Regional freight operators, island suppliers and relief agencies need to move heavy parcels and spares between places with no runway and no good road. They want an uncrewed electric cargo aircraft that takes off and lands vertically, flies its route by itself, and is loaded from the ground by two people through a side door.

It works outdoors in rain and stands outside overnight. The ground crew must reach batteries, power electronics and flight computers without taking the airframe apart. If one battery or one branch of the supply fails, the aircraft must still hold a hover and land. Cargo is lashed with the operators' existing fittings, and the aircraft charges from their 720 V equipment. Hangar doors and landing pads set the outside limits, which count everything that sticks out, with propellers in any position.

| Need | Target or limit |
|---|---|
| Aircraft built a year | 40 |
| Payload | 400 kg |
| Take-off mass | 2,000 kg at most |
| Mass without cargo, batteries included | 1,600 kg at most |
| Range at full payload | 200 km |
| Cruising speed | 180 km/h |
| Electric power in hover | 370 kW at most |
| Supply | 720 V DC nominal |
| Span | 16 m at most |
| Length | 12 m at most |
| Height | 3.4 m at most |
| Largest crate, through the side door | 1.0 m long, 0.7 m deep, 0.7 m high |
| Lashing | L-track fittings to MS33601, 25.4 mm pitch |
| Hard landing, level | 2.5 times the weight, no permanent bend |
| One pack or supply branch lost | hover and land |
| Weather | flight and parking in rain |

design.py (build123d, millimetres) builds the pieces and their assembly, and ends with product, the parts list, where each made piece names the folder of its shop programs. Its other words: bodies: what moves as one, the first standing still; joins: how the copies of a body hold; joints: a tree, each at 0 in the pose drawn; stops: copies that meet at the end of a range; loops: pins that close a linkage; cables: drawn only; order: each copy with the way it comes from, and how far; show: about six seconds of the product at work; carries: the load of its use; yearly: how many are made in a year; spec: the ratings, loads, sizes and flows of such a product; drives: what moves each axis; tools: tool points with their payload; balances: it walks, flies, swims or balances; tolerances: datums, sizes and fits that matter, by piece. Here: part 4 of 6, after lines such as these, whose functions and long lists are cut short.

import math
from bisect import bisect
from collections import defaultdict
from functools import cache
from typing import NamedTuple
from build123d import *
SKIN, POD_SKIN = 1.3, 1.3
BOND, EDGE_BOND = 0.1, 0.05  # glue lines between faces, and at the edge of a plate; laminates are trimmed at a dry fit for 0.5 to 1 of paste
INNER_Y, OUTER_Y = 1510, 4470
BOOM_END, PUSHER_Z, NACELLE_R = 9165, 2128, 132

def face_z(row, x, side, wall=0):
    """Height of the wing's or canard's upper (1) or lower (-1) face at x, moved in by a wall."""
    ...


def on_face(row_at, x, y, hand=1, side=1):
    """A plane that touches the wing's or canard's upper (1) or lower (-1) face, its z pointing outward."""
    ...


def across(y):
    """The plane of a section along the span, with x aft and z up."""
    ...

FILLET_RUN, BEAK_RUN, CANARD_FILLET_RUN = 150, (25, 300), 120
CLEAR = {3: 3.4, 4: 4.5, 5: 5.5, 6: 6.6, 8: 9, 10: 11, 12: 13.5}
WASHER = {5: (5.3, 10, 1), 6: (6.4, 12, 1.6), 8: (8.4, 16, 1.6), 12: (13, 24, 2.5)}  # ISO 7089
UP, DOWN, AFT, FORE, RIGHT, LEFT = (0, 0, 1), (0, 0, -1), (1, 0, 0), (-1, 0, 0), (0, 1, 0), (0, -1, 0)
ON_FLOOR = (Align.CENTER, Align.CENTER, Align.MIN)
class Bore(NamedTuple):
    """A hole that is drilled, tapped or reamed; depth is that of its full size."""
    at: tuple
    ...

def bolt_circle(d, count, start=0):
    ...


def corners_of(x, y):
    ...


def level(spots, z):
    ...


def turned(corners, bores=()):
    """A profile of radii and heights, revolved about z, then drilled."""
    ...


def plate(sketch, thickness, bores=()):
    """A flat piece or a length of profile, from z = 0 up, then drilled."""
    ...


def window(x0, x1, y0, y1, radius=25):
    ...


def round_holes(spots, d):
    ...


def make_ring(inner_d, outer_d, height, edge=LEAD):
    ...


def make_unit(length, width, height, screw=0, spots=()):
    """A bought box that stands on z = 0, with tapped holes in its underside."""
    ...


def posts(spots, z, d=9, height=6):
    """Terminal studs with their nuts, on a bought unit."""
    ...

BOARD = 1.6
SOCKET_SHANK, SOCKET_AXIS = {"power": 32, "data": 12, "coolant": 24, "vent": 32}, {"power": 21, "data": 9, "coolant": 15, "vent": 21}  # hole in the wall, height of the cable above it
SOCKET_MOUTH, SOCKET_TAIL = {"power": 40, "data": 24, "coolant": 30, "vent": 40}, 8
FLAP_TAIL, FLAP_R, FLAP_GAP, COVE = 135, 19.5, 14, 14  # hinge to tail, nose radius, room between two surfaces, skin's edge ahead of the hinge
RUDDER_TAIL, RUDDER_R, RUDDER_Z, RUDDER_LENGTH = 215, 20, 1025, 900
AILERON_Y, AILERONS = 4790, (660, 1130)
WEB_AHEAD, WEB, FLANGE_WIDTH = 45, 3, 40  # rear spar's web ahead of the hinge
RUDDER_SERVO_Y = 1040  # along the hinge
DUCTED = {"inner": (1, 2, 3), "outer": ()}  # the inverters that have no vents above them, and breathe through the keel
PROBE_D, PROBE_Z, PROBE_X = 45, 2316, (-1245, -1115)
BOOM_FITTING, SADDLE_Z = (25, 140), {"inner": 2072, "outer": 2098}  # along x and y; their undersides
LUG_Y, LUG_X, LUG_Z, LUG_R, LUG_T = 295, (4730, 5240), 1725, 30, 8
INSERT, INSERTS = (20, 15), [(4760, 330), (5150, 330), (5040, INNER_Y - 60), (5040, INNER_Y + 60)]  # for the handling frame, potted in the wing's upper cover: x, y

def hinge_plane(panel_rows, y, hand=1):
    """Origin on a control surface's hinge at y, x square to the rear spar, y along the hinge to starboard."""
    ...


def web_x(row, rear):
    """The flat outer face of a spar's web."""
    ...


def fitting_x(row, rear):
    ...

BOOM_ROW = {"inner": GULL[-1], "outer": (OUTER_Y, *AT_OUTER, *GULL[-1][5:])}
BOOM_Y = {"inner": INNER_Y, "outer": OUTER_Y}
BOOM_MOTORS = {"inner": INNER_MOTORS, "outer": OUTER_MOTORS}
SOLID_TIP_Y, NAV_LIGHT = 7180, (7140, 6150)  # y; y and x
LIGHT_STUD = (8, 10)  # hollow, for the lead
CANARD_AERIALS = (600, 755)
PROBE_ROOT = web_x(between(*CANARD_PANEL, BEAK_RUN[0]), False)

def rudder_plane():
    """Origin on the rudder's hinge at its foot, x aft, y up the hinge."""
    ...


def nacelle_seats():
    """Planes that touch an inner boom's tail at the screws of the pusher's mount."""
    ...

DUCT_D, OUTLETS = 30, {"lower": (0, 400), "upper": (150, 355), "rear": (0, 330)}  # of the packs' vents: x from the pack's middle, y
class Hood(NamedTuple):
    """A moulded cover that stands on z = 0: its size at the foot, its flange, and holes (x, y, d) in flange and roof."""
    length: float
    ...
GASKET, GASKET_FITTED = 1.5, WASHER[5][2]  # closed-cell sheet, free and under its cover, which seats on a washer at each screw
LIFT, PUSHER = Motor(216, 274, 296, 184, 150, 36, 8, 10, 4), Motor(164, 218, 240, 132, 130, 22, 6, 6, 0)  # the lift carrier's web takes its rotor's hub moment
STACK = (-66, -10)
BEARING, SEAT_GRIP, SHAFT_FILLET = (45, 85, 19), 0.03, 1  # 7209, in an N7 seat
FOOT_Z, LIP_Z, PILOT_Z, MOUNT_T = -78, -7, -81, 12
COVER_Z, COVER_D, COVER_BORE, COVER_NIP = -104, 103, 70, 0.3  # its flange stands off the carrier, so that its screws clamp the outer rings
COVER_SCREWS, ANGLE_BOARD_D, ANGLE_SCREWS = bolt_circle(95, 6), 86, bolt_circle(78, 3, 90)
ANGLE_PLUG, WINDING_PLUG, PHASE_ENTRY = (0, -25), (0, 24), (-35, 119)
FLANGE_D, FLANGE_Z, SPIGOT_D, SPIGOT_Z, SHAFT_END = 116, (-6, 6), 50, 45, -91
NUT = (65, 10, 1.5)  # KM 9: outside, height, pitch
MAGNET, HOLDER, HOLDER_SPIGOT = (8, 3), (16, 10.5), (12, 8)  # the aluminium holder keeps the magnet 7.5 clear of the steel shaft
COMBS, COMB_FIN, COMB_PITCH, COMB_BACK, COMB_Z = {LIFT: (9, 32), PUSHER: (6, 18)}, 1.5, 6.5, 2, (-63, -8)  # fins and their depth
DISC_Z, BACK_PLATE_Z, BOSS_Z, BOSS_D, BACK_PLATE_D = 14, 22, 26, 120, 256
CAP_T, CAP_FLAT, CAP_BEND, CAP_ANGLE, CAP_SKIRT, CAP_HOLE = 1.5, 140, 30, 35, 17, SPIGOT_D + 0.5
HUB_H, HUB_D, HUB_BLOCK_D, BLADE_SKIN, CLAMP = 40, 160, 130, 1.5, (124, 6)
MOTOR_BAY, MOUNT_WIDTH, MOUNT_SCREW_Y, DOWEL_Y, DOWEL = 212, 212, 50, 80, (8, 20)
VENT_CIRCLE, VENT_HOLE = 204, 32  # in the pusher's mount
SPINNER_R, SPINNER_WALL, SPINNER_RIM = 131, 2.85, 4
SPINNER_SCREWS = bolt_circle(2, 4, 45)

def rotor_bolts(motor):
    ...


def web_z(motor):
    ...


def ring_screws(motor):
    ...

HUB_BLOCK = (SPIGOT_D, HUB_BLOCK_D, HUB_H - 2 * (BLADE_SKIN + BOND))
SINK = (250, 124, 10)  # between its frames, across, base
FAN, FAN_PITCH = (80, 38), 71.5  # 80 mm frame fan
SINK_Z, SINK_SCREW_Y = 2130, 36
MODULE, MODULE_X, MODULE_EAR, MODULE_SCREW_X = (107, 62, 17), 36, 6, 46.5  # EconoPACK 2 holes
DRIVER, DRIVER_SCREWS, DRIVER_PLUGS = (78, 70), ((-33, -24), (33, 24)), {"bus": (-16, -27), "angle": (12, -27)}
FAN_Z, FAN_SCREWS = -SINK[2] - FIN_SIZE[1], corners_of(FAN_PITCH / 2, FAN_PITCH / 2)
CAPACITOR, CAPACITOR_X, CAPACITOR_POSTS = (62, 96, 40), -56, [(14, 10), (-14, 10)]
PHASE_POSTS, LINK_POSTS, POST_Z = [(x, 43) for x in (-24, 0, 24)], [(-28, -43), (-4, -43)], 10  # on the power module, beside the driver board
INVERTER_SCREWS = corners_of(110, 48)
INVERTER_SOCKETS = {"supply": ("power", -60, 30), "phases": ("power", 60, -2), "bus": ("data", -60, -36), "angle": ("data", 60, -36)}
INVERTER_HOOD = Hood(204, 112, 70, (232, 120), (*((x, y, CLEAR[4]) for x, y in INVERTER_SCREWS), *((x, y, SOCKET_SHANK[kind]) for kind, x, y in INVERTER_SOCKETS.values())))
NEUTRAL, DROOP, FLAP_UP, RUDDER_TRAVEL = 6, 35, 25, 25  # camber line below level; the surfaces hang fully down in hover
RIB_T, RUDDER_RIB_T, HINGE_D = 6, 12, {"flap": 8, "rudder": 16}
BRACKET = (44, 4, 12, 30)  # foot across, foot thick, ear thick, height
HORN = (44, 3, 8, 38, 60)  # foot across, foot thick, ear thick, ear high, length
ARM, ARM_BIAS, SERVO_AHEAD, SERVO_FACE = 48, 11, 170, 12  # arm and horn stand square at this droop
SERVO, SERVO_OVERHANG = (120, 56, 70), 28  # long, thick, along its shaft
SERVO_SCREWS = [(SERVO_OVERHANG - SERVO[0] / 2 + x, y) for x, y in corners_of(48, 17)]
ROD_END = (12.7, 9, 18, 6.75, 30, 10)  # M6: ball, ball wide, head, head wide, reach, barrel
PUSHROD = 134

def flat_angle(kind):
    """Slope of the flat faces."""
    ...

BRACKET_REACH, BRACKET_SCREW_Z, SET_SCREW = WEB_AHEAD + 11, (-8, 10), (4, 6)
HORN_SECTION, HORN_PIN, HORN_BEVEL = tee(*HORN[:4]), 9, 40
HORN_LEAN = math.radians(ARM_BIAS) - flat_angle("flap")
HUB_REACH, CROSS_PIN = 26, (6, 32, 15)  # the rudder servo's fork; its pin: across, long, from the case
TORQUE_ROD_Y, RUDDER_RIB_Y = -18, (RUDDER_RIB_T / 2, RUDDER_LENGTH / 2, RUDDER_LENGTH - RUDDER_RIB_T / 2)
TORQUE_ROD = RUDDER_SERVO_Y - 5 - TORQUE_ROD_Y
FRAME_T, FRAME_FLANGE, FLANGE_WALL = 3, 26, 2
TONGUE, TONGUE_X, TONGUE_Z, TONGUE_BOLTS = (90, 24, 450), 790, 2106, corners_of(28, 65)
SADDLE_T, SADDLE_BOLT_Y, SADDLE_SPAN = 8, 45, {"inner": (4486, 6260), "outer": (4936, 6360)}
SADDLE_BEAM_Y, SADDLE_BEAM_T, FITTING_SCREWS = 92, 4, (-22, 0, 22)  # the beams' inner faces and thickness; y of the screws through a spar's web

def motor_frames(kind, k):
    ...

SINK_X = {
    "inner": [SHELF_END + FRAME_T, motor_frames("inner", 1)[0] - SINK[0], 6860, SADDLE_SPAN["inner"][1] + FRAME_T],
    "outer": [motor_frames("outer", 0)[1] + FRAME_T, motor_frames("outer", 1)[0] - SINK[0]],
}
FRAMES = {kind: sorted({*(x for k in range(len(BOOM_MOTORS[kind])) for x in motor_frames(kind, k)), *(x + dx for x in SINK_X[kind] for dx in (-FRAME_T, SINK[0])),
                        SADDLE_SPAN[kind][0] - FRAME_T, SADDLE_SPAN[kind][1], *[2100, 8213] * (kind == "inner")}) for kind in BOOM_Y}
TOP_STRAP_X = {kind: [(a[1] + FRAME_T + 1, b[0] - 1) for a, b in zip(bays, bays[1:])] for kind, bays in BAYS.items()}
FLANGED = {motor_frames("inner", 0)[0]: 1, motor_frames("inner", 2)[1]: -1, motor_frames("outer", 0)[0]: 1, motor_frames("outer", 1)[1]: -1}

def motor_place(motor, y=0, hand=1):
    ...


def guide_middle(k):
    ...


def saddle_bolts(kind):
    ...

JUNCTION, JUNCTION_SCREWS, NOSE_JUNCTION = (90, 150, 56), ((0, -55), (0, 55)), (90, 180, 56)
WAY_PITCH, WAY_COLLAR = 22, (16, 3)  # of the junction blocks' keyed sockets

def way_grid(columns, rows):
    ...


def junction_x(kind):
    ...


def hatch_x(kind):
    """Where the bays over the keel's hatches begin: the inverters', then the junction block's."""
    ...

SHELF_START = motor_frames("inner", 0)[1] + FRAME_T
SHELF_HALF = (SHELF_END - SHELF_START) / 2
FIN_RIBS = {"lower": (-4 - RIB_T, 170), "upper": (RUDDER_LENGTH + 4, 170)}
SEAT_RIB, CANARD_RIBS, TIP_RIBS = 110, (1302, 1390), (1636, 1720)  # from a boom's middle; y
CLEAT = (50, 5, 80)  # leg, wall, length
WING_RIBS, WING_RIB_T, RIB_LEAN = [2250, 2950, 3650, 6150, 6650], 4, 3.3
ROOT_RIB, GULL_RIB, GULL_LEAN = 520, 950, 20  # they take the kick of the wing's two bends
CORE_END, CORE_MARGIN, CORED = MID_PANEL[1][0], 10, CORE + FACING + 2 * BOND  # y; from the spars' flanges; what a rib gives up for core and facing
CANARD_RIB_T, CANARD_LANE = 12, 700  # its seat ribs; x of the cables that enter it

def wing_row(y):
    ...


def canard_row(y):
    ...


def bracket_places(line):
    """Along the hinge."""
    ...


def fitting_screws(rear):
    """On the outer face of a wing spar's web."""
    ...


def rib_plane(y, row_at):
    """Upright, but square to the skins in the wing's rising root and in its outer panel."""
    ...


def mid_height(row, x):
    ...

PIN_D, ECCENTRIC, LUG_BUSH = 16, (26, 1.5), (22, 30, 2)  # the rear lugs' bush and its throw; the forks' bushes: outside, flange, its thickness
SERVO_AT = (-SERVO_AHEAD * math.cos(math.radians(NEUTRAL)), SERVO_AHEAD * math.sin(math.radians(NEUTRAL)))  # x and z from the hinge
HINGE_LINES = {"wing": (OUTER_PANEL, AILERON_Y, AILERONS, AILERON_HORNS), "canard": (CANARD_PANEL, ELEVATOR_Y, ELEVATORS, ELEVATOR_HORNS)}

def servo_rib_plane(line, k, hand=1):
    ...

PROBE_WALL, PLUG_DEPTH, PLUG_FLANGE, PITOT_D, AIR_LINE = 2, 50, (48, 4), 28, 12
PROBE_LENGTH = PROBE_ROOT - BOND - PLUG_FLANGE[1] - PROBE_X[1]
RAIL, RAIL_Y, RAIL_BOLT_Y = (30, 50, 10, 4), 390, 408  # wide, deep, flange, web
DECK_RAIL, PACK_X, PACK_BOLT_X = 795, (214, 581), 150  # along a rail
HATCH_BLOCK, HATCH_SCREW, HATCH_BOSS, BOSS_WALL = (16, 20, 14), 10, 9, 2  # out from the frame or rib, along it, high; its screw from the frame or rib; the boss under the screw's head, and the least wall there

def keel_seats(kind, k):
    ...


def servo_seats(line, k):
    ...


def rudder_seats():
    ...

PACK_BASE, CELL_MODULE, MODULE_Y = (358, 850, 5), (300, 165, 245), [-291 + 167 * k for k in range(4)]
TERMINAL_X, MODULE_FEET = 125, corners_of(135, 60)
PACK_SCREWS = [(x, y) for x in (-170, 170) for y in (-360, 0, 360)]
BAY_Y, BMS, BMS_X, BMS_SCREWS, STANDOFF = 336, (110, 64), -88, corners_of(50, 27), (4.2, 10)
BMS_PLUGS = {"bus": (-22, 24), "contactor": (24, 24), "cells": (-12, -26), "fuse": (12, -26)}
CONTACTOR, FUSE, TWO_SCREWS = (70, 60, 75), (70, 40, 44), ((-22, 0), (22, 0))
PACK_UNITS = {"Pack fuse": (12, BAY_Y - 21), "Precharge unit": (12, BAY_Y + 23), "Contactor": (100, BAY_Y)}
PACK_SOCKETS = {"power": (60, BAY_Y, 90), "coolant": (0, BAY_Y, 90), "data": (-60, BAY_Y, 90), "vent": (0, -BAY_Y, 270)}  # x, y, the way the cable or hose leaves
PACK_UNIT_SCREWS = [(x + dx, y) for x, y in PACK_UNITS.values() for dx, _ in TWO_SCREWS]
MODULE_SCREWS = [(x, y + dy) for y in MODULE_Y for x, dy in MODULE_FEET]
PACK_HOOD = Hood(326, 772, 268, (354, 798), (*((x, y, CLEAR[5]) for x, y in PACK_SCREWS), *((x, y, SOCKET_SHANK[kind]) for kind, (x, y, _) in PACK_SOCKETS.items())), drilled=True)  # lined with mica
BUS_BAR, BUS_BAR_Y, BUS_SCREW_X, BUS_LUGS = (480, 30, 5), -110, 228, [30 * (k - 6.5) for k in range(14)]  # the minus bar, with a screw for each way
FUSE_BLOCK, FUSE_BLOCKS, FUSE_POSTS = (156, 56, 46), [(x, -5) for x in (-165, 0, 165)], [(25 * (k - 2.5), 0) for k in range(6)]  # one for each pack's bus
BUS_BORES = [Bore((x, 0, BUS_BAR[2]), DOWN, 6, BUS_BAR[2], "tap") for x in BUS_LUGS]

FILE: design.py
@cache
def make_bus_bar():
    with BuildSketch() as shape:
        RectangleRounded(*BUS_BAR[:2], 4)
        round_holes([(way * BUS_SCREW_X, 0) for way in (1, -1)], CLEAR[6])
    return plate(shape.sketch, BUS_BAR[2], BUS_BORES)


@cache
def make_fuse_block():
    """Six fuses on one copper bar, each with its stud."""
    with BuildPart() as fuses:
        add(make_unit(*FUSE_BLOCK, 4, TWO_SCREWS))
        posts(FUSE_POSTS, FUSE_BLOCK[2], 12)
    return fuses.part


SHELF, SHELF_X, ISOLATOR, ISOLATORS = (260, 600, 6), 2750, (25, 20), corners_of(105, 250)
TRAY, TRAY_X = (400, 600, 6), 2680
COMPUTER, COMPUTER_SCREWS, COMPUTER_AT = (100, 80), corners_of(45, 35), [(-120, y) for y in (-150, 0, 150)]
COMPUTER_HOOD_SCREWS, COMPUTER_PLUG = ((0, -57), (0, 57)), (30, 0)
COMPUTER_HOOD = Hood(120, 98, 38, (126, 128), (*((x, y, CLEAR[4]) for x, y in COMPUTER_HOOD_SCREWS), (*COMPUTER_PLUG, SOCKET_SHANK["data"])))
# Bought units on the tray: size, and places
AVIONICS = {"DC converter": ((150, 90, 44), [(70, -165), (70, 165)]), "Backup battery": ((150, 90, 90), [(70, 0)]), "Radio": ((90, 56, 30), [(70, -250), (70, 250)]),
            "Transponder": ((90, 50, 30), [(70, -83)]), "Recorder": ((90, 50, 30), [(70, 83)]), "Navigation unit": ((90, 56, 40), [(-120, -255), (-120, 255)])}
TRAY_BORES = [Bore((x + dx, y + dy, TRAY[2]), DOWN, *size) for x, y in COMPUTER_AT for spots, size in ((COMPUTER_SCREWS, (STANDOFF[0], TRAY[2])), (COMPUTER_HOOD_SCREWS, (4, TRAY[2], "tap"))) for dx, dy in spots]


@cache
def make_avionics_shelf():
    with BuildSketch() as shape:
        RectangleRounded(*SHELF[:2], 15)
        for y0, y1 in ((-215, -175), (-115, 115), (175, 215)):
            window(-95, 95, y0, y1, 15)
        round_holes(ISOLATORS, CLEAR[6])
    return plate(shape.sketch, SHELF[2])

@cache
def make_tray():
    with BuildSketch() as shape:
        RectangleRounded(*TRAY[:2], 15)
        round_holes([(SHELF_X - TRAY_X + x, y) for x, y in ISOLATORS], CLEAR[6])
        round_holes([(x + dx, y) for _, spots in AVIONICS.values() for x, y in spots for dx, _ in TWO_SCREWS], CLEAR[4])
    return plate(shape.sketch, TRAY[2], TRAY_BORES)


@cache
def make_isolator():
    r, high = ISOLATOR[0] / 2, ISOLATOR[1]
    return turned([(0, 0), (r, 0), (r, 2), (r - 2, high / 2), (r, high - 2), (r, high), (0, high)], [Bore((0, 0, 0), UP, 6, 8), Bore((0, 0, high), DOWN, 6, 8)])


# ---------------------------------------------------------------- bought fittings on the outside; they stand on z = 0


@cache
def make_dome(d, height):
    with BuildPart() as dome:
        Cylinder(d / 2, height, align=ON_FLOOR)
        fillet(dome.edges().sort_by(Axis.Z)[-1], 0.9 * min(d / 2, height))
    return dome.part


@cache
def make_light():
    with BuildPart() as light:
        add(make_dome(24, 20))
        add(make_ring(4.5, LIGHT_STUD[0], LIGHT_STUD[1] + 1).moved(Pos(0, 0, -LIGHT_STUD[1])))
    return light.part


@cache
def make_outlet():
    r = DUCT_D / 2 - BOND / 2
    return turned([(r - 1.5, -20), (r, -20), (r, 0), (r + 6, 0), (r + 5, 1.5), (r - 1.5, 1.5)])


@cache
def make_blade_aerial():
    with BuildPart() as aerial:
        with BuildSketch():
            SlotOverall(96, 30)
        extrude(amount=4)
        with BuildSketch(Plane.XZ):
            Polygon((-38, 4), (38, 4), (40, 78), (14, 78), align=None)
        extrude(amount=5, both=True)
    return aerial.part


@cache
def make_static_wick():
    with BuildPart() as wick:
        Box(26, 10, 5, align=ON_FLOOR)
        with BuildSketch(Plane.YZ):
            with Locations((0, 3)):
                Circle(1.75)
        extrude(amount=150)
    return wick.part


# ---------------------------------------------------------------- where each copy goes, in the order of assembly

places, bodies = defaultdict(list), defaultdict(list, airframe=[])
joins, joints, loops, stops, drives, cables, dowelled = [], [], [], [], [], [], set()
HERE, SIDE = Location(), {1: "starboard", -1: "port"}
HANDS = tuple(SIDE)


class Stage:
    """A run of assembly steps, with a frame of its own and the body that its copies move with."""

    def __init__(self, at=HERE, body="airframe", steps=None):
        self.at, self.body, self.steps = at, body, [] if steps is None else steps

    def within(self, at=HERE, body=None):
        return Stage(self.at * at, body or self.body, self.steps)

    def aside(self, at=HERE, body=None):
        return Stage(self.at * at, body or self.body)

    def point(self, *p):
        return (self.at * Pos(*p)).position

    def way(self, way):
        return [round(v, 6) for v in self.point(*way) - self.at.position]

    def place(self, name, spots, body=None):
        copies = []
        for spot in spots if isinstance(spots, list) else [spots]:
            places[name].append(self.at * spot)
            copies.append(f"{name}-{len(places[name])}")
        bodies[body or self.body] += copies
        return copies if isinstance(spots, list) else copies[0]

    def step(self, copies, way, travel, then):
        """then: further moves, in the aircraft's frame, on the way out."""
        moves = {"path": [[travel * v for v in self.way(way)], *map(list, then)]} if then else {"from": self.way(way), "travel": travel}
        self.steps.append({"put": copies, **moves})

    def put(self, name, spots, way, travel, body=None, then=()):
        copies = self.place(name, spots, body)
        self.step([*copies] if isinstance(copies, list) else [copies], way, travel, then)
        return copies

    def also(self, name, spot, body=None):
        """The other part of the bought unit that was put last."""
        self.steps[-1]["put"].append(self.place(name, spot, body))
        return self.steps[-1]["put"][-1]

    def screw(self, d, length, points, way=UP, kind="Screw", then=()):
        return self.put(f"{kind} M{d}x{length}", [facing(p, way) for p in points], way, length + 2, then=then)

    def bolt(self, d, length, points, way, then=()):
        """Screws, each on its washer; small washers are captive."""
        if d < 8:
            return self.screw(d, length, points, way, "Combi screw", then)
        self.put(f"Washer M{d}", [facing(p, way) for p in points], way, 5, then=then)
        self.screw(d, length, [Vector(p) + Vector(way) * WASHER[d][2] for p in points], way, then=then)

    def lock(self, length, points):
        """M8 screws in what turns or shakes, each with a captive wedge-lock pair."""
        self.screw(8, length, points, kind="Lock screw")

    def sink(self, d, length, seats):
        """Countersunk screws, one at each of these planes."""
        for at in seats:
            self.within(at.location).put(f"Sunk screw M{d}x{length}", HERE, UP, length + 2)

    def add(self, title, group, way, travel):
        self.steps.append({"group": title, "steps": group.steps})
        self.step([f"@{title}"], way, travel, ())

    def lead(self, d, corners, finish="black rubber"):
        cable(d, [self.point(*p) for p in corners], finish)

    def hinge(self, name, moves, on="airframe", **more):
        """A joint about this frame's z."""
        joints.append({"name": name, "type": "hinge", "on": on, "moves": moves, "at": list(self.point(0, 0, 0)), "axis": self.way(UP), **more})


def facing(at, way, x_dir=None):
    return Plane(at, x_dir=x_dir, z_dir=way).location


def join(how, first, *others):
    joins.extend([first, other, how] for other in others)


def handed(name, hand):
    return f"{SIDE[hand].capitalize()} {name}"


def cable(d, corners, finish="black rubber"):
    """From corner to corner, with a bend of four diameters' radius at each where there is room."""
    corners = [Vector(p) for p in corners]
    ways = [(b - a).normalized() for a, b in zip(corners, corners[1:])]
    wanted = [0, *(4 * d * math.tan(math.radians(min(a.get_angle(b), 170)) / 2) for a, b in zip(ways, ways[1:])), 0]
    room = [min(1, 0.98 * (b - a).length / max(wanted[k] + wanted[k + 1], 1e-9)) for k, (a, b) in enumerate(zip(corners, corners[1:]))]
    spots = [(corners[0], ways[0])]
    for k in range(1, len(corners) - 1):
        reach = max(wanted[k] * min(room[k - 1], room[k]), d / 2)
        spots += [(corners[k] - ways[k - 1] * reach, ways[k - 1]), (corners[k] + ways[k] * reach, ways[k])]
    spots.append((corners[-1], ways[-1]))
    cables.append({"d": d, "finish": finish, "through": [["airframe", [round(v, 2) for v in p], [round(v, 4) for v in way]] for p, way in spots]})


HIGH_VOLTAGE, HOSE, PLUG_H = "#e8641b rubber", "#2f5d8c rubber", 4


def fit_socket(stage, kind, at, turn, cover):
    """Gives the point where the cable leaves."""
    socket = stage.within(Pos(*at) * Rot(0, 0, turn))
    join("glue", cover, socket.put("Pack vent" if kind == "vent" else f"{kind.capitalize()} socket", HERE, UP, 10))
    return socket.point(SOCKET_MOUTH[kind], 0, SOCKET_AXIS[kind])


def on_hand(at, hand):
    """A starboard plane, or its image to port."""
    flip = lambda v: (v.X, hand * v.Y, v.Z)
    return Plane(flip(at.origin), x_dir=flip(at.x_dir), z_dir=flip(at.z_dir))


def fit_blocks(stage, seats, walls, hand=1):
    """The tapped blocks that a hatch is screwed to."""
    for (at, depth), wall in zip(seats, walls):
        at = on_hand(at, hand)
        spot = Plane(at.from_local_coords((HATCH_BLOCK[0] / 2 - HATCH_SCREW, 0, -depth)), x_dir=-at.x_dir, z_dir=-at.z_dir)
        join("glue", wall, stage.within(spot.location).put("Hatch block", HERE, FORE, 8))


def fit_hatch(stage, name, seats, way, hand=1):
    stage.put(name, HERE, way, 40)
    stage.sink(3, 10, [on_hand(at, hand) for at, _ in seats])


def fit_cover(stage, title, word, hood, spots, sockets):
    """With its sockets, whose leads are long enough to be screwed on first; it lies on its gasket, with a washer at each screw to stop on.
    Gives the frame of its foot, and the points where the cables leave."""
    stage.put(f"{word} gasket", HERE, UP, hood.height)
    stage.put("Washer M5", [Pos(x, y) for x, y in spots], UP, 5)
    bench = stage.aside(Pos(0, 0, GASKET_FITTED))
    cover = bench.put(f"{word} cover", HERE, UP, hood.height)
    ends = [fit_socket(bench, kind, (x, y, hood.height), turn, cover) for kind, x, y, turn in sockets]
    stage.add(f"{title} cover", bench, UP, hood.height)
    return stage.within(Pos(0, 0, GASKET_FITTED)), ends


def fit_board(stage, name, spots, base, thickness):
    """On standoffs pressed into a plate whose top is z = 0."""
    join("press", base, *stage.put("Standoff", [Pos(x, y, -thickness) for x, y in spots], DOWN, STANDOFF[1] + 2))
    top = STANDOFF[1] - thickness
    stage.put(name, Pos(0, 0, top), UP, 20)
    stage.screw(3, 8, level(spots, top + BOARD))


def fit_motor(stage, motor, title, turn):
    """Built on the bench and screwed to its mount; its bell comes down on two guide rods, which stand in the flange's bolt holes meanwhile."""
    word = "Lift" if motor is LIFT else "Pusher"
    bench = stage.aside()
    turning = bench.within(Rot(0, 0, turn), title)
    carrier = bench.put(f"{word} carrier", HERE, UP, 80)
    stator = bench.put(f"{word} stator", HERE, UP, 65)
    join("glue", carrier, stator, *bench.put(f"{word} fin comb", [Pos(0, 0, COMB_Z[0]) * Rot(0, 0, 22.5 + 45 * k) for k in range(8)], UP, 65))

    def bearing(z):
        join("press", carrier, bench.put("Bearing outer ring", Pos(0, 0, z), DOWN, z + BEARING[2] - SHAFT_END + 2))
        bench.also("Bearing inner ring", Pos(0, 0, z), title)

    bearing(STACK[1] - BEARING[2])
    shaft = turning.put(f"{word} shaft", HERE, UP, 90)
    turning.put("Inner spacer", Pos(0, 0, FOOT_Z + BEARING[2]), DOWN, 65)
    bench.put("Outer spacer", Pos(0, 0, FOOT_Z + BEARING[2]), DOWN, 65)
    bearing(FOOT_Z)
    turning.put("Locknut", Pos(0, 0, FOOT_Z - NUT[1]), DOWN, 14)
    holder = turning.put("Magnet holder", Pos(0, 0, SHAFT_END), DOWN, 12)
    join("glue", holder, shaft, turning.put("Sensor magnet", Pos(0, 0, SHAFT_END - HOLDER[1]), DOWN, 6))
    bench.put("Bearing cover", HERE, DOWN, 28)
    bench.screw(4, 35, level(COVER_SCREWS, COVER_Z), DOWN)
    bench.put("Angle board", Pos(0, 0, COVER_Z - BOARD), DOWN, 10)
    bench.screw(3, 8, level(ANGLE_SCREWS, COVER_Z - BOARD), DOWN)
    stage.add(f"{title} motor", bench, UP, 150)
    stage.lock(25 if motor is LIFT else 20, level(bolt_circle(motor.mount_circle, 8), web_z(motor)))
    bell = stage.aside(Rot(0, 0, turn), title)
    disc, magnets = bell.put(f"{word} bell", HERE, UP, 30), bell.put(f"{word} magnet ring", HERE, DOWN, 12)
    bell.screw(5, 16 if motor is LIFT else 25, level(ring_screws(motor), DISC_Z if motor is LIFT else BACK_PLATE_Z))
    if motor is LIFT:
        join("glue", disc, bell.put("Fan vanes", Pos(0, 0, DISC_Z), UP, 15))
    stage.add(f"{title} bell", bell, UP, 120)
    stage.hinge(title, title)
    rated, peak, rpm = (280, 420, 1550) if motor is LIFT else (190, 330, 2400)
    drives.append({"joint": title, "by": [stator, magnets], "rated": rated, "peak": peak, "speed": 6 * rpm})
    return stage.within(Rot(0, 0, turn), title)


def fit_rotor(stage, motor, shells):
    word = "Lift" if motor is LIFT else "Pusher"
    if motor is LIFT:
        stage.put("Motor cap", Pos(0, 0, BOSS_Z) * Rot(180, 0, 0), UP, 40)
    foot = BOSS_Z + CAP_T * (motor is LIFT)
    rotor = stage.aside(Pos(0, 0, foot + HUB_H / 2))
    lower = rotor.put(f"{shells} lower shell", HERE, UP, 30)
    hub = rotor.put(f"{word} hub block", Pos(0, 0, -HUB_BLOCK[2] / 2), UP, 30)
    upper = rotor.put(f"{shells} upper shell", HERE, UP, 40)
    join("glue", hub, lower, upper)
    join("glue", lower, upper)
    stage.add(f"{stage.body} blades", rotor, UP, 40)
    stage.put(f"{word} clamp plate", Pos(0, 0, foot + HUB_H), UP, 10)
    stage.lock(80, level(rotor_bolts(motor), foot + HUB_H + CLAMP[1]))
    if motor is PUSHER:
        stage.put("Spinner", HERE, UP, 90)
        for x, y in SPINNER_SCREWS:
            stage.screw(4, 10, [(SPINNER_R * x, SPINNER_R * y, (DISC_Z + BACK_PLATE_Z) / 2)], (x, y, 0), "Button screw")


def fit_inverter(stage, title, x, z, to_motor, to_supply):
    """Hangs fins up between two frames; gives the points where its four cables leave."""
    bench = stage.aside(facing((x + SINK[0] / 2, 0, z), DOWN, (to_motor, 0, 0)))
    sink = bench.put("Heat sink", HERE, UP, 40)
    bench.put("Power module", Pos(MODULE_X, 0), UP, 20)
    bench.screw(5, 16, [(MODULE_X + way * MODULE_SCREW_X, 0, MODULE_EAR) for way in (1, -1)])
    bench.put("Driver board", Pos(MODULE_X, 0, MODULE[2]), UP, 10)
    bench.screw(3, 8, [(MODULE_X + u, v, MODULE[2] + BOARD) for u, v in DRIVER_SCREWS])
    join("glue", sink, bench.put("Link capacitor", Pos(CAPACITOR_X, 0, BOND), UP, 45))
    sockets = [(*socket, 180 * (name in ("supply", "bus") and to_supply != to_motor)) for name, socket in INVERTER_SOCKETS.items()]
    lid, ends = fit_cover(bench, f"{title} inverter", "Inverter", INVERTER_HOOD, INVERTER_SCREWS, sockets)
    lid.screw(4, 12, level(INVERTER_SCREWS, INVERTER_HOOD.wall))
    under = lambda name: (*INVERTER_SOCKETS[name][1:], GASKET_FITTED + INVERTER_HOOD.height - SOCKET_TAIL)
    for (u, v), (s, t) in zip(CAPACITOR_POSTS, LINK_POSTS):
        post, high = (CAPACITOR_X + u, v, CAPACITOR[2] + 6), CAPACITOR[2] + 6 + (u < 0) * 8
        bench.lead(6, [Vector(under("supply")) + (u / 2, 0, 0), post], HIGH_VOLTAGE)
        bench.lead(6, [post, (post[0] + 6, v - 25, high), (post[0] + 12, t, high), (MODULE_X + s, t, high), (MODULE_X + s, t, POST_Z + 6)], HIGH_VOLTAGE)
    for u, v in PHASE_POSTS:
        bench.lead(6, [Vector(under("phases")) + (u / 3, 0, 0), (MODULE_X + u, v / 2, 48), (MODULE_X + u, v, 40), (MODULE_X + u, v, POST_Z + 6)], HIGH_VOLTAGE)
    for name, (u, v) in DRIVER_PLUGS.items():
        bench.lead(1, [under(name), (*under(name)[:2], 43), (MODULE_X + u, v, 43), (MODULE_X + u, v, MODULE[2] + BOARD + PLUG_H)])
    bench.put("Inverter fan", Pos(MODULE_X, 0, FAN_Z), DOWN, 10)
    bench.screw(4, 75, [(MODULE_X + u, v, FAN_Z - FAN[1]) for u, v in FAN_SCREWS], DOWN)
    (_, u, v), round_it, high = INVERTER_SOCKETS["bus"], -SINK[1] / 2 - 4, INVERTER_HOOD.height + SOCKET_AXIS["data"]
    bench.lead(3, [(MODULE_X - FAN[0] / 2, v, FAN_Z - 20), (u, round_it, FAN_Z - 20), (u, round_it, high), (u, v - SOCKET_AXIS["data"], high)])
    stage.add(f"{title} inverter", bench, AFT, 60)
    return dict(zip(INVERTER_SOCKETS, ends))


def screw_inverter(stage, face, z, way):
    stage.screw(5, 14, [(face, hand * SINK_SCREW_Y, z + SINK[2] / 2) for hand in HANDS], way, then=[(-60, 0, 0), (0, 400, 0)] * (face in FLANGED))


def fit_servo(stage, title, output, turn=0):
    """The stage's frame is the servo's; gives case and output."""
    case = stage.put("Servo case", HERE, UP, 80)
    moving = stage.also(output, Rot(0, 0, turn), title)
    stage.screw(5, 16, level(SERVO_SCREWS, -SERVO[2] - RIB_T), DOWN)
    return case, moving


def fit_surface(stage, name, ribs):
    """Two half skins round their ribs; the stage's origin is on the hinge, at the surface's middle."""
    lower, upper = stage.put(name, Rot(180, 0, 0), DOWN, 30), stage.put(name, HERE, UP, 30)
    join("glue", lower, upper, *ribs)
    join("glue", upper, *ribs)
    return lower, upper


def fit_controls(stage, line, hand, rear_spar):
    """Two surfaces on one hinge rod, each with its servo and pushrod; gives the frame of the hinge, and the last upper skin."""
    panel_rows, y, lengths, horns = HINGE_LINES[line]
    hinge = stage.within(hinge_plane(panel_rows, y, hand).location)
    bench, starts = hinge.aside(), (0, lengths[0] + FLAP_GAP)
    span, seats = starts[1] + lengths[1], bracket_places(line)
    screws = lambda x: [(x, hand * s, z) for s in seats for z in BRACKET_SCREW_Z]
    join("press", rear_spar, *hinge.put("Press nut M4", [facing(p, FORE) for p in screws(-WEB_AHEAD - WEB * hinge_plane(panel_rows, y).x_dir.X)], FORE, 4, then=[(-70, 0, 0), (0, 0, 400)]))
    bench.put(f"{line.capitalize()} hinge rod", facing((0, hand * (1 - FLAP_GAP), 0), (0, hand, 0)), UP, 20)
    fitted = []

    def bracket(s):
        at = facing((BOND - WEB_AHEAD, hand * s, -BRACKET[3] / 2), UP, LEFT)
        bench.put("Hinge bracket", at, (0, hand, 0), span + FLAP_GAP - s + 10)
        bench.put("Set screw M4x6", facing((HINGE_D["flap"] / 2 + SET_SCREW[1], hand * s, 0), AFT), AFT, 10)

    bracket(seats[0])
    for k, (start, length) in enumerate(zip(starts, lengths)):
        title = f"{SIDE[hand]} {('inner', 'outer')[k]} {'aileron' if line == 'wing' else 'elevator'}"
        droop = 0 if (line, k) == ("wing", 1) else DROOP
        flap = bench.aside(Pos(0, hand * (start + length / 2)) * Rot(0, NEUTRAL + droop, 0), title)
        at_horn = hand * (horns[k] - start - length / 2 - (HORN[2] + 1) / 2)
        name = "Elevator skin" if line == "canard" else f"{('Inner', 'Outer')[k]} aileron skin"
        flap_ribs = flap.put("Flap rib", [facing((0, s + RIB_T / 2, 0), LEFT, AFT) for s in ((RIB_T - length) / 2, (length - RIB_T) / 2, at_horn)], UP, 30)
        lower, upper = fit_surface(flap, name, flap_ribs)
        for way, rib in zip((-1, 1), flap_ribs):
            join("press", rib, flap.put("Flap bush", facing((0, way * length / 2, 0), (0, way, 0)), (0, way, 0), 10))
        under = Rot(0, -math.degrees(flat_angle("flap")), 0) * facing((ARM * math.sin(HORN_LEAN) - HORN_PIN, at_horn, -FLAP_R - BOND), AFT, LEFT)
        join("glue", lower, flap.put("Horn", under, DOWN, 20))
        bench.add(title, flap, (0, hand, 0), span + FLAP_GAP - start + 10)
        bracket(seats[k + 1])
        fitted.append((title, droop, flap, upper))
    hinge.add(f"{SIDE[hand]} {line} surfaces", bench, AFT, 120)
    hinge.screw(4, 65, screws(BOND - WEB_AHEAD + BRACKET_REACH), AFT)  # reached through the gaps between the surfaces, which leave with their rod
    for k, (title, droop, _, _) in enumerate(fitted):
        swing = math.radians(NEUTRAL + droop - ARM_BIAS)
        crank = Vector(-ARM * math.sin(swing), 0, -ARM * math.cos(swing))
        shaft, outboard, lane = Vector(SERVO_AT[0], 0, SERVO_AT[1]), (0, hand, 0), Vector(0, hand * (horns[k] + ROD_END[1] / 2 - 0.5), 0)
        back = -shaft.normalized()
        servo = hinge.within(facing(shaft + (0, hand * (horns[k] - SERVO_FACE), 0), outboard, back))
        case, arm = fit_servo(servo, f"{title} servo", "Servo arm", hand * (90 + droop - ARM_BIAS))
        pins = shaft + crank + lane, crank + lane
        link = hinge.aside(body=f"{title} rod")
        link.put("Pushrod", facing(pins[1] - back * (SERVO_AHEAD - PUSHROD) / 2, back), UP, 10)
        for pin, inward, body in ((pins[0], back, f"{title} servo"), (pins[1], -back, title)):
            link.put("Thin nut M6", facing(pin + inward * ROD_END[4], inward), -inward, 18)
            link.put("Rod end", facing(pin, outboard, inward), -inward, 15)
            link.also("Rod end ball", facing(pin, outboard, inward), body)
        hinge.add(f"{title} pushrod", link, outboard, 20)
        for pin, body in zip(pins, (f"{title} servo", title)):
            hinge.within(body=body).screw(6, 16, [pin + Vector(outboard) * ROD_END[1] / 2], outboard)
        hinge.within(facing(lane, RIGHT)).hinge(title, title, range=[-FLAP_UP - droop, DROOP - droop])
        hinge.within(facing(shaft + lane, RIGHT)).hinge(f"{title} servo", f"{title} servo")
        hinge.within(facing(pins[0], RIGHT)).hinge(f"{title} rod", f"{title} rod", on=f"{title} servo")
        loops.append({"between": [f"{title} rod", title], "at": list(hinge.point(*pins[1])), "axis": hinge.way(RIGHT)})
        drives.append({"joint": title, "by": [case, arm], "rated": 60, "peak": 90, "speed": 60})
    return hinge, fitted[-1][2], fitted[-1][3]


def fit_cleats(stage, lug_ribs, rear):
    """On both faces of both lug ribs, where they meet one spar."""
    row, copies = wing_row(LUG_Y), []
    x = web_x(row, rear) + (WEB + BOND) * (-1 if rear else 1)
    for hand, rib in zip(HANDS, lug_ribs):
        for way in (1, -1):
            y, turn = hand * (LUG_Y + LUG_T / 2) + way * (LUG_T / 2 + BOND), 135 - 45 * way if rear else 45 * way - 45
            copies.append(stage.put("Lug cleat", Pos(x, y, mid_height(row, x) - CLEAT[2] / 2) * Rot(0, 0, turn), (0, way, 0), 20))
            join("glue", rib, copies[-1])
    return copies


def build_lifting_surface(line, extra_ribs):
    """Spars, ribs and controls are joined in a jig, then closed in by the skins; gives the stage, its hinges, spars and ribs."""
    stage, word = Stage(), line.capitalize()
    front = stage.put(f"{word} front spar", HERE, UP, 10)
    ribs = [copy for name, spots in extra_ribs for copy in stage.put(name, spots, AFT, 120)]
    for k in range(2):
        ribs += stage.put(f"{word} servo rib {k + 1}", [servo_rib_plane(line, k, hand).location for hand in HANDS], AFT, 120)
        for hand, rib in zip(HANDS, ribs[-2:]):
            fit_blocks(stage, servo_seats(line, k), [rib] * 2, hand)
    cleats = [fit_cleats(stage, ribs[:2], rear) for rear in (False, True) if line == "wing"]
    rear = stage.put(f"{word} rear spar", HERE, AFT, 120)
    join("glue", front, *ribs)
    for spar, copies in zip((front, rear), cleats):
        join("glue", spar, *copies)
    return stage, {hand: fit_controls(stage, line, hand, rear) for hand in HANDS}, [front, rear], ribs


def fit_light(stage, hand):
    """Its stud passes through the wing's upper skin, to a washer and a nut."""
    seat = stage.within(on_face(wing_row, *NAV_LIGHT[::-1], hand).location)
    seat.put(handed("navigation light", hand), Pos(0, 0, BOND / 2), UP, 30)
    for name, depth in (("Washer M8", 0), ("Thin nut M8", WASHER[8][2])):
        seat.put(name, facing((0, 0, -SKIN - BOND / 2 - depth), DOWN), DOWN, 80)


def close_skins(stage, word, inside, cored=()):
    """cored: the ribs that stand under the upper cover's facing."""
    lower = stage.put(f"{word} lower skin", HERE, DOWN, 350)
    layers = [stage.put(f"Wing cover {name}", HERE, UP, 300) for name in ("facing", "core") if cored]
    bench = Stage()
    upper = bench.put(f"{word} upper skin", HERE, UP, 10)
    for hand in HANDS * (word == "Wing"):
        fit_light(bench, hand)
    stage.add(f"{word.lower()} upper skin", bench, UP, 300)
    join("glue", lower, upper, *inside)
    join("glue", upper, *(copy for copy in inside if copy not in cored))
    if cored:
        join("glue", layers[0], *cored)
        spots = [Pos(x, hand * y, face_z(wing_row(y), x, 1) + 0.5 - INSERT[1]) for x, y in INSERTS for hand in HANDS]
        join("glue", layers[1], layers[0], upper, *stage.put("Wing insert", spots, UP, 20))
    for k, place in enumerate(("inner", "outer")):
        for hand in HANDS:
            fit_hatch(stage, handed(f"{place} {word.lower()} hatch", hand), servo_seats(word.lower(), k), DOWN, hand)
    return lower, upper


def rib_pair(y, row_at, thickness=RIB_T):
    """The starboard rib whose outer face is at y, and its twin to port."""
    at = rib_plane(y, row_at)
    (x, y, z), (_, inward, down) = at.offset(thickness).origin, at.z_dir
    return [at.location, facing((x, -y, z), (0, inward, -down), AFT)]


def stick_on(stage, name, at, skin):
    join("glue", skin, stage.within(at.offset(BOND).location).put(name, HERE, UP, 30))  # aerials, wicks and sensors have no screws beside their bond


def build_wing():
    pair = lambda y: rib_pair(y, wing_row, WING_RIB_T)
    seats = [(f"{kind.capitalize()} seat rib", [at for dy in (WING_RIB_T - SEAT_RIB, SEAT_RIB) for at in pair(y + dy)]) for kind, y in BOOM_Y.items()]
    plain = [(f"Wing rib {k + 1}", pair(y)) for k, y in enumerate(WING_RIBS)]
    plain += [("Wing root rib", pair(ROOT_RIB)), ("Wing gull rib", pair(GULL_RIB))]
    wing, hinges, spars, ribs = build_lifting_surface("wing", [("Lug rib", rib_pair(LUG_Y + LUG_T, wing_row, LUG_T)), *seats, *plain])
    for kind, row in BOOM_ROW.items():
        for rear, spar in enumerate(spars):
            spots = [Pos(fitting_x(row, rear), hand * BOOM_Y[kind], SADDLE_Z[kind]) for hand in HANDS]
            join("glue", spar, *wing.put(f"{kind.capitalize()} {('front', 'rear')[rear]} fitting", spots, AFT if rear else FORE, 30))
    for rear, way in enumerate((AFT, FORE)):
        wing.bolt(8, 25, [Vector(p) + Vector(way) * WEB for p in fitting_screws(rear)], way, [(100 * way[0], 0, 0), (0, 0, 400)])
    for hand, rib in zip(HANDS, ribs):
        at = across(hand * (LUG_Y + LUG_T / 2) + LUG_T / 2).location * Pos(LUG_X[1], LUG_Z + ECCENTRIC[1])
        join("glue", rib, wing.put("Eccentric bush", at, (0, hand, 0), 15))
    place_of = lambda copy: places[copy.rpartition("-")[0]][int(copy.rpartition("-")[2]) - 1].position
    _, upper = close_skins(wing, "Wing", spars + ribs, [rib for rib in ribs if abs(place_of(rib).Y) < CORE_END])
    for hand, (_, aileron, skin) in hinges.items():
        row = wing_row(WICK_Y)
        stick_on(wing, "Static wick", on_face(wing_row, row[1] + row[3] - 20, WICK_Y, hand), upper)
        for s in WICK_PLACES:
            face = Rot(0, math.degrees(flat_angle("flap")), 0) * Pos(FLAP_TAIL - 20, hand * (AILERONS[1] / 2 - s), FLAP_R)
            stick_on(wing.within(aileron.at, aileron.body), "Static wick", Plane(face), skin)
    return wing, {hand: hinge for hand, (hinge, _, _) in hinges.items()}


WICK_Y, WICK_PLACES = 6690, (90, 330)  # on the wing, and from the aileron's outer end


def build_canard():
    canard, hinges, spars, ribs = build_lifting_surface("canard", [("Canard seat rib", [at for y in CANARD_RIBS for at in rib_pair(y, canard_row, CANARD_RIB_T)])])
    tongues = {}
    for hand in HANDS:
        tongues[hand] = canard.put("Canard tongue", facing((TONGUE_X, hand * INNER_Y + TONGUE[2] / 2, TONGUE_Z + TONGUE[1] / 2), LEFT, AFT), (0, hand, 0), 130)
        join("glue", tongues[hand], *ribs[hand < 0:4:2])
    nose = canard.within(facing((PROBE_ROOT - BOND - PLUG_FLANGE[1], 0, PROBE_Z), FORE))
    plug, tube, pitot = nose.put("Probe plug", HERE, UP, 20), nose.put("Probe tube", HERE, UP, PLUG_DEPTH + 5), nose.put("Pitot head", Pos(0, 0, PROBE_LENGTH), UP, 35)
    join("glue", plug, spars[0], tube)
    join("glue", tube, pitot)
    _, upper = close_skins(canard, "Canard", spars + ribs)
    for name, x in zip(("Satellite aerial", "Link aerial"), CANARD_AERIALS):
        stick_on(canard, name, on_face(lambda y: canard_row(BEAK_RUN[0]), x, 0), upper)
    return canard, tongues, {hand: hinge for hand, (hinge, _, _) in hinges.items()}


def fit_canard_tip(stage, hand, tongue):
    tip = Stage()
    lower = tip.put(handed("canard tip lower skin", hand), HERE, UP, 50)
    ribs = tip.put("Canard tip rib", [rib_pair(y, canard_row)[hand < 0] for y in TIP_RIBS], UP, 50)
    upper = tip.put(handed("canard tip upper skin", hand), HERE, UP, 50)
    join("glue", lower, upper, *ribs)
    for holder in (upper, tongue):
        join("glue", holder, *ribs)
    stage.add(f"{SIDE[hand]} canard tip", tip, (0, hand, 0), 130)

def fit_rudder(boom, hand):
    """Goes into the first side shell as one unit, with the fin's ribs and spar and its servo."""
    title, come = f"{SIDE[hand]} rudder", (0, hand, 0)
    unit = boom.aside(rudder_plane().location)
    rudder, ribs = unit.within(body=title), []
    rod = rudder.put("Torque rod", facing((0, TORQUE_ROD_Y, 0), RIGHT, AFT), RIGHT, 10)
    for y in RUDDER_RIB_Y:
        ribs.append(rudder.put("Rudder rib", facing((0, y + RUDDER_RIB_T / 2, 0), LEFT, AFT), RIGHT, TORQUE_ROD - y))
        join("press", rudder.put("Cross pin", Pos(0, y, -CROSS_PIN[1] / 2), UP, 40), rod, ribs[-1])
    fit_surface(rudder.within(Pos(0, RUDDER_LENGTH / 2)), "Rudder skin", ribs)
    fixed = []
    for (name, (y, _)), way in zip(FIN_RIBS.items(), (-1, 1)):
        face = y + RIB_T * (way < 0)
        bush = unit.put("Rudder bush", facing((0, face, 0), (0, -way, 0)), (0, way, 0), 160 if way > 0 else 20)
        fixed.append(unit.put(f"{name.capitalize()} fin rib", facing((0, y + RIB_T, 0), LEFT, AFT), (0, way, 0), 160 if way > 0 else 20))
        join("press", fixed[-1], bush)
    join("glue", unit.put("Fin spar", facing((-WEB_AHEAD, 0, 0), FORE, UP), FORE, 140), *fixed)
    shelf = unit.aside(facing((0, RUDDER_SERVO_Y, 0), LEFT, AFT))
    fixed.append(shelf.put("Rudder shelf", Pos(0, 0, -SERVO[2] - RIB_T), UP, 10))
    case, hub = fit_servo(shelf, title, "Servo hub")
    unit.add(f"{title} servo", shelf, RIGHT, 30)
    join("press", unit.put("Cross pin", facing((-CROSS_PIN[1] / 2, RUDDER_SERVO_Y - CROSS_PIN[2], 0), AFT), AFT, 36, title), rod, hub)
    fit_blocks(unit.within(rudder_plane().location.inverse()), rudder_seats(), [fixed[-1]] * 2, hand)
    boom.add(title, unit, come, 200)
    unit.within(facing((0, 0, 0), RIGHT)).hinge(title, title, range=[-RUDDER_TRAVEL, RUDDER_TRAVEL])
    drives.append({"joint": title, "by": [case, hub], "rated": 60, "peak": 90, "speed": 60})
    return fixed, unit


BLADE_ANGLES = {("inner", -1): (123, 7, 90), ("inner", 1): (74, 17, 96), ("outer", -1): (8, 55), ("outer", 1): (12, 60)}
BOOM_PUSHER_ANGLE, POD_PUSHER_ANGLE = {-1: -3, 1: 10}, 74
STATIONS = {"inner": ("front", "middle", "rear"), "outer": ("front", "rear")}
lift_rotors, pushers = [], []  # each with the way it turns


def wire_motor(ends, at, motor, low=None):
    """Phases to the stator, the lead of its thermometers to the angle board, and that board's to an inverter that lies along x from the motor; low: the height at which they pass under another."""
    point = lambda *p: (at * Pos(*p)).position
    phases, angle, plug = ends["phases"], ends["angle"], point(*ANGLE_PLUG, COVER_Z - BOARD - PLUG_H)
    way, (u, v) = math.copysign(1, at.position.X - phases.X), (0, -124) if motor is LIFT else bolt_circle(VENT_CIRCLE, 8)[2]
    cable(2, [point(u, v, STACK[0]), *(point(*spot, COVER_Z - 25) for spot in ((u, v), WINDING_PLUG)), point(*WINDING_PLUG, COVER_Z - BOARD - PLUG_H)])
    if motor is LIFT:
        coil, side = point(*PHASE_ENTRY, STACK[0]), at.position.X - way * 150
        cable(18, [phases, (side - way * 30, phases.Y, phases.Z), (coil.X, point(*PHASE_ENTRY, phases.Z + 40 - coil.Z + STACK[0]).Y, phases.Z + 40), coil], HIGH_VOLTAGE)
        cable(6, [angle, (side, angle.Y, angle.Z), (plug.X, plug.Y, angle.Z), plug])
    else:
        u, v = bolt_circle(VENT_CIRCLE, 8)[5]
        coil = point(u, v, STACK[0])
        last, middle = FRAMES["inner"][-1] + 60 if low else phases.X + 110, at.position.Y
        dip = lambda p, y: [p + (70, 0, 0), *([(p.X + 280, middle + y, low), (last, middle + y, low)] if low else [])]
        cable(18, [phases, *dip(phases, -18), (last + 220, coil.Y, coil.Z), coil - (200, 0, 0), coil], HIGH_VOLTAGE)
        cable(6, [angle, *dip(angle, 18), (last + 220, middle + 60, angle.Z), (plug.X - 150, middle + 60, plug.Z), plug - (60, 0, 0), plug])


def fit_frames(boom, kind, hand, titles, seats):
    """Frames are joined to the mounts and inverters between them on the bench; gives the frames and the inverters' cable ends."""
    plates = {motor_frames(kind, k)[0]: ("Lift mount", seats[k] * Pos(0, 0, FOOT_Z - MOUNT_T), MOTOR_BAY) for k in range(len(STATIONS[kind]))}
    if kind == "inner":
        plates[SHELF_START - FRAME_T] = ("Canard shelf", Pos(SHELF_START + SHELF_HALF, 0, TONGUE_Z - MOUNT_T), SHELF_HALF)
    sinks = {x - FRAME_T: (title, at.position.X) for x, title, at in zip(SINK_X[kind], titles, seats)}
    bench, frames, bonded, guided, ends, sign = boom.aside(), [], [], [], {}, lambda v: 1 if v > 0 else -1

    def screw_bay(x, way):
        if x in plates:
            _, at, half = plates[x]
            spots = lambda y: [(way * (half + FRAME_T), side * y, MOUNT_T / 2) for side in HANDS]
            join("glue", bonded[-1], frames[-1])
            dowelled.add((frames[-1].rpartition("-")[0], plates[x][0]))
            join("press", bonded[-1], *bench.within(at).put("Dowel", [facing(p, (-way, 0, 0)) for p in spots(DOWEL_Y)], (way, 0, 0), DOWEL[1] + 2))
            bench.within(at).bolt(6, 20, spots(MOUNT_SCREW_Y), (way, 0, 0))
        elif x in sinks:
            screw_inverter(bench, x + (way > 0) * (SINK[0] + 2 * FRAME_T), SINK_Z, (way, 0, 0))

    for k, (last, x) in enumerate(zip([None, *FRAMES[kind]], FRAMES[kind])):
        frames.append(bench.put(f"{kind.capitalize()} boom frame {k + 1}", HERE if x in FLANGED else Plane.YZ.offset(x).location, AFT, 60))
        screw_bay(last, 1)
        if x in plates:
            bonded.append(bench.put(*plates[x][:2], AFT, 60))
        elif x in sinks:
            title, motor = sinks[x]
            ends[title] = fit_inverter(bench, title, x + FRAME_T, SINK_Z, sign(motor - x), sign(junction_x(kind) - x))
        else:
            for n in DUCTED[kind]:
                if SINK_X[kind][n] < x and n not in guided:
                    guided.append(n)
                    first = FRAMES[kind].index(SINK_X[kind][n] - FRAME_T)
                    join("glue", bench.put(f"Air guide {n}", Pos(guide_middle(n), 0), UP, 400), *frames[first:first + 2])
            boom.add(f"{SIDE[hand]} {kind} frames to {k + 1}", bench, (0, hand, 0), 250)
            bench = boom.aside()
        screw_bay(x, -1)
    for k, x in enumerate(SINK_X[kind]):
        fit_blocks(boom, keel_seats(kind, k), [frames[FRAMES[kind].index(at)] for at in (x - FRAME_T, x + SINK[0])])
    return frames, [ends[title] for title in titles]


def build_boom(kind, hand):
    """Frames, mounts and inverters go into the inboard side, and the outboard side closes them in."""
    word, come = kind.capitalize(), (0, hand, 0)
    boom = Stage(Pos(0, hand * BOOM_Y[kind]))
    straps = []

    def side(name, way):
        """With its keel strap."""
        bench = boom.aside()
        shell = bench.put(handed(f"{kind} boom {name} side", hand), HERE, come, 10)
        straps.append(bench.put(f"{word} {'right' if way > 0 else 'left'} keel strap", HERE, (0, -way, 0), 60))
        join("glue", straps[-1], shell)
        boom.add(f"{SIDE[hand]} {kind} {name} side", bench, come, 200)
        return shell

    inboard = side("inboard", -hand)
    titles = [f"{SIDE[hand]} {kind} {station} rotor" for station in STATIONS[kind]] + [f"{SIDE[hand]} pusher"] * (kind == "inner")
    seats = [motor_place(motor, 0, hand) for motor in BOOM_MOTORS[kind]] + [facing((BOOM_END, 0, PUSHER_Z), AFT, RIGHT)] * (kind == "inner")
    inside, ends = fit_frames(boom, kind, hand, titles, seats)
    saddle = boom.aside(Pos(0, 0, SADDLE_Z[kind] - SADDLE_T))
    inside.append(saddle.put(f"{word} saddle plate", HERE, UP, 10))
    junction, under, bay = saddle.within(Pos(junction_x(kind), 0)), saddle.within(Pos(0, 0, SADDLE_T - SADDLE_Z[kind])), hatch_x(kind)[-1]
    join("press", inside[-1], *junction.put("Press nut M4", [Pos(x, y, SADDLE_T) for x, y in JUNCTION_SCREWS], UP, 4))
    beams = under.put(f"{word} saddle beam", [across(y).location for y in (SADDLE_BEAM_Y + SADDLE_BEAM_T, -SADDLE_BEAM_Y)], DOWN, 20)
    webs = under.put(f"{word} saddle frame", [Plane.YZ.offset(x).location for x in (bay - FRAME_T, bay + SINK[0])], DOWN, 200)
    for beam in beams:
        join("glue", beam, inside[-1], *webs)
    fit_blocks(under, keel_seats(kind, -1), webs)
    junction.put("Junction block", Rot(180, 0, 0), DOWN, 20)
    junction.screw(4, 70, level(JUNCTION_SCREWS, -JUNCTION[2]), DOWN)
    boom.add(f"{SIDE[hand]} {kind} saddle", saddle, come, 200)
    inside += [boom.put(f"{word} top strap {k + 1}", HERE, come, 200) for k in range(len(TOP_STRAP_X[kind]))]
    rudder = None
    if kind == "inner":
        inside.append(boom.put("Pusher mount", seats[-1] * Pos(0, 0, FOOT_Z - MOUNT_T), come, 200))
        fixed, rudder = fit_rudder(boom, hand)
        inside += fixed
    outboard = side("outboard", hand)
    join("glue", inboard, outboard, *inside)
    join("glue", outboard, *inside)
    if kind == "inner":
        fit_hatch(boom, handed("rudder hatch", hand), rudder_seats(), (0, -hand, 0), hand)
        for at in nacelle_seats():
            boom.screw(4, 10, [at.origin], tuple(at.z_dir), "Button screw")
    for k, (title, at, end) in enumerate(zip(titles, seats, ends)):
        if k < len(STATIONS[kind]):
            lift_rotors.append((fit_motor(boom.within(at), LIFT, title, BLADE_ANGLES[kind, hand][k] - 90), hand * (-1) ** (k + (kind == "outer"))))
        else:
            pushers.append((fit_motor(boom.within(at), PUSHER, title, BOOM_PUSHER_ANGLE[hand]), hand))
        wire_motor(end, boom.at * at, LIFT if k < len(STATIONS[kind]) else PUSHER, lane_z(kind))
    wire_boom(boom, kind, hand, ends, rudder)
    return boom, (inboard, outboard, *straps)


def junction_z(kind):
    return SADDLE_Z[kind] - SADDLE_T - JUNCTION[2] / 2


def lane_z(kind):
    """Cables pass under the junction block and the inverters at this height."""
    return junction_z(kind) - JUNCTION[2] / 2 - 16


def boom_way(kind, hand, end, k):
    """Socket k of the twelve on the front (-1) or rear (1) end of a boom's junction block, and a point straight out from it."""
    y, z = way_grid(6, 2)[k]
    return [Vector(junction_x(kind) + end * (JUNCTION[0] / 2 + out), hand * (BOOM_Y[kind] + y), junction_z(kind) + z) for out in (WAY_COLLAR[1], 35)]


feeds = {}  # each inverter's power cable, from under the wing to its plug


def wire_boom(boom, kind, hand, ends, rudder):
    """Along the floor to each inverter; those of the farther ones run wider."""
    middle = boom.at.position.Y
    for k, end in enumerate(ends):
        far, way = kind == "inner" and k in (0, 2), math.copysign(1, end["bus"].X - junction_x(kind))

        def run(p, near, wide):
            y = middle + math.copysign(wide if far else near, p.Y - middle)
            return [(junction_x(kind) + (130 if way > 0 else -330), y, lane_z(kind)), (p.X - way * 170, y, lane_z(kind)), (p.X - way * 30, p.Y, p.Z), p]

        feeds[kind, hand, k] = run(end["supply"], 38, 57)
        outboard = (end["bus"].Y - middle) * hand > 0
        cable(8, [*boom_way(kind, hand, way, (4 + far) if outboard else 1 - far), *run(end["bus"], 42, 57)])
    if rudder:
        plug = rudder.point(SERVO_OVERHANG - SERVO[0], RUDDER_SERVO_Y + SERVO[2] / 2, 0)
        cable(5, [*boom_way(kind, hand, 1, 2), (junction_x(kind) + 200, middle, lane_z(kind)), (8330, middle, lane_z(kind)), rudder.point(-170, RUDDER_SERVO_Y + SERVO[2] / 2, 0), plug])


def finish_boom(stage, kind, hand, sides):
    """Bolts it to the wing and closes it; sides: its two shells and their keel straps."""
    boom, word = stage.within(Pos(0, hand * BOOM_Y[kind])), kind.capitalize()
    boom.bolt(12, 35, level(saddle_bolts(kind), SADDLE_Z[kind] - SADDLE_T), DOWN)
    for name, way, carriers in (("keel", DOWN, sides), ("front crown", UP, sides[:2]), ("rear crown", UP, sides[:2])):
        join("glue", boom.put(f"{word} {name}", HERE, way, 200), *carriers)
    for k in range(len(hatch_x(kind))):
        fit_hatch(boom, f"{word} keel hatch {k + 1}", keel_seats(kind, k), DOWN)


def fit_pack(stage, title, at):
    """Gives the points where its cables and hoses leave."""
    pack = stage.aside(at)
    base, top = pack.put("Pack base", HERE, UP, 10), pack.within(Pos(0, 0, PACK_BASE[2]))
    fit_board(top.within(Pos(BMS_X, BAY_Y)), "Battery board", BMS_SCREWS, base, PACK_BASE[2])
    top.put("Cell module", [Pos(0, y) for y in MODULE_Y], UP, 30)
    pack.screw(6, 20, level(MODULE_SCREWS, 0), DOWN, "Sunk screw")
    for name, spot in PACK_UNITS.items():
        top.put(name, Pos(*spot), UP, 30)
    pack.screw(4, 12, level(PACK_UNIT_SCREWS, 0), DOWN, "Sunk screw")
    lid, ends = fit_cover(top, title, "Pack", PACK_HOOD, PACK_SCREWS, [(kind, *spot) for kind, spot in PACK_SOCKETS.items()])
    lid.bolt(5, 10, level(PACK_SCREWS, PACK_HOOD.wall), UP)
    high, (fuse, precharge, (x, y)), face = CELL_MODULE[2] + 3, PACK_UNITS.values(), MODULE_Y[-1] + CELL_MODULE[1] / 2
    power, coolant, data, _ = (Vector(*spot[:2], GASKET_FITTED + PACK_HOOD.height - SOCKET_TAIL) for spot in PACK_SOCKETS.values())
    for k, (a, b) in enumerate(zip(MODULE_Y, MODULE_Y[1:])):
        top.lead(10, [(-TERMINAL_X * (-1) ** k, v, high + 2) for v in (a + 15, b - 15)], HIGH_VOLTAGE)
        top.lead(3, [(BMS_X, a + 40, high - 3), (BMS_X, a + 50, high + 6), (BMS_X, b - 50, high + 6), (BMS_X, b - 40, high - 3)])
    top.lead(10, [(TERMINAL_X - 12, MODULE_Y[-1], high + 4), (fuse[0] + 20, MODULE_Y[-1], high + 4), (fuse[0] + 20, fuse[1] + 10, high + 4), (fuse[0] + 20, fuse[1], FUSE[2])], HIGH_VOLTAGE)
    top.lead(10, [(fuse[0] + FUSE[0] / 2, fuse[1], 25), (x - CONTACTOR[0] / 2, fuse[1], 25)], HIGH_VOLTAGE)
    top.lead(10, [(TERMINAL_X + 12, MODULE_Y[0], high + 4), (TERMINAL_X + 24, MODULE_Y[0] + 60, high + 4), (TERMINAL_X + 24, y - 15, high + 4), (x + 20, y - 15, 150), (x + 20, y - 15, CONTACTOR[2])], HIGH_VOLTAGE)
    for way in (1, -1):
        top.lead(10, [(x + way * 20, y + 15, CONTACTOR[2]), (x + way * 20, y + 15, 130), power + (way * 7, 0, -50), power + (way * 7, 0, 0)], HIGH_VOLTAGE)
        for pole in (1, -1):  # the precharge relay bridges both of the contactor's poles
            relay, post, z = (precharge[0] - pole * 20, precharge[1] + way * 15), (x + pole * 20, y + way * 15), 95 + pole * 5
            top.lead(3, [(*relay, FUSE[2]), (*relay, z), (*post, z), (*post, CONTACTOR[2])], HIGH_VOLTAGE)
        lane = coolant.X + way * 6
        top.lead(8, [(lane, *tuple(coolant)[1:]), (lane, BAY_Y - 15, high + 4), (lane, MODULE_Y[0] + 12, high + 8), (lane, MODULE_Y[0], high - 3)], HOSE)  # teed to each module
    starts = [("bus", [data, (data.X, data.Y, 120)]), ("contactor", [(x - CONTACTOR[0] / 2, y + 20, 60)]), ("contactor", [(precharge[0] - FUSE[0] / 2, precharge[1], 36), (precharge[0] - FUSE[0] / 2 - 12, precharge[1], 50)]),
              ("cells", [(BMS_X - 12, face, 60)]), ("fuse", [(fuse[0] - FUSE[0] / 2, fuse[1], 36), (fuse[0] - FUSE[0] / 2 - 15, fuse[1], 55)])]
    for name, start in starts:
        u, v = BMS_PLUGS[name]
        top.lead(3, [*start, *((BMS_X + u, BAY_Y + v, z) for z in (60, STANDOFF[1] - PACK_BASE[2] + BOARD + PLUG_H))])
    stage.add(title, pack, UP, 320)
    stage.within(at).screw(8, 16, level(corners_of(PACK_BOLT_X, RAIL_BOLT_Y), PACK_BASE[2]))
    return dict(zip(PACK_SOCKETS, ends))


# The ways of a box's three buses, from inboard out; None is a tie to the next bus in the same box
BOX_WAYS = (("near tie", "rear", "own middle", "other middle", "charge", None), (None, "upper", "own outer", "other inner", "converter", None), (None, "lower", "own inner", "other outer", "pusher", "far tie"))
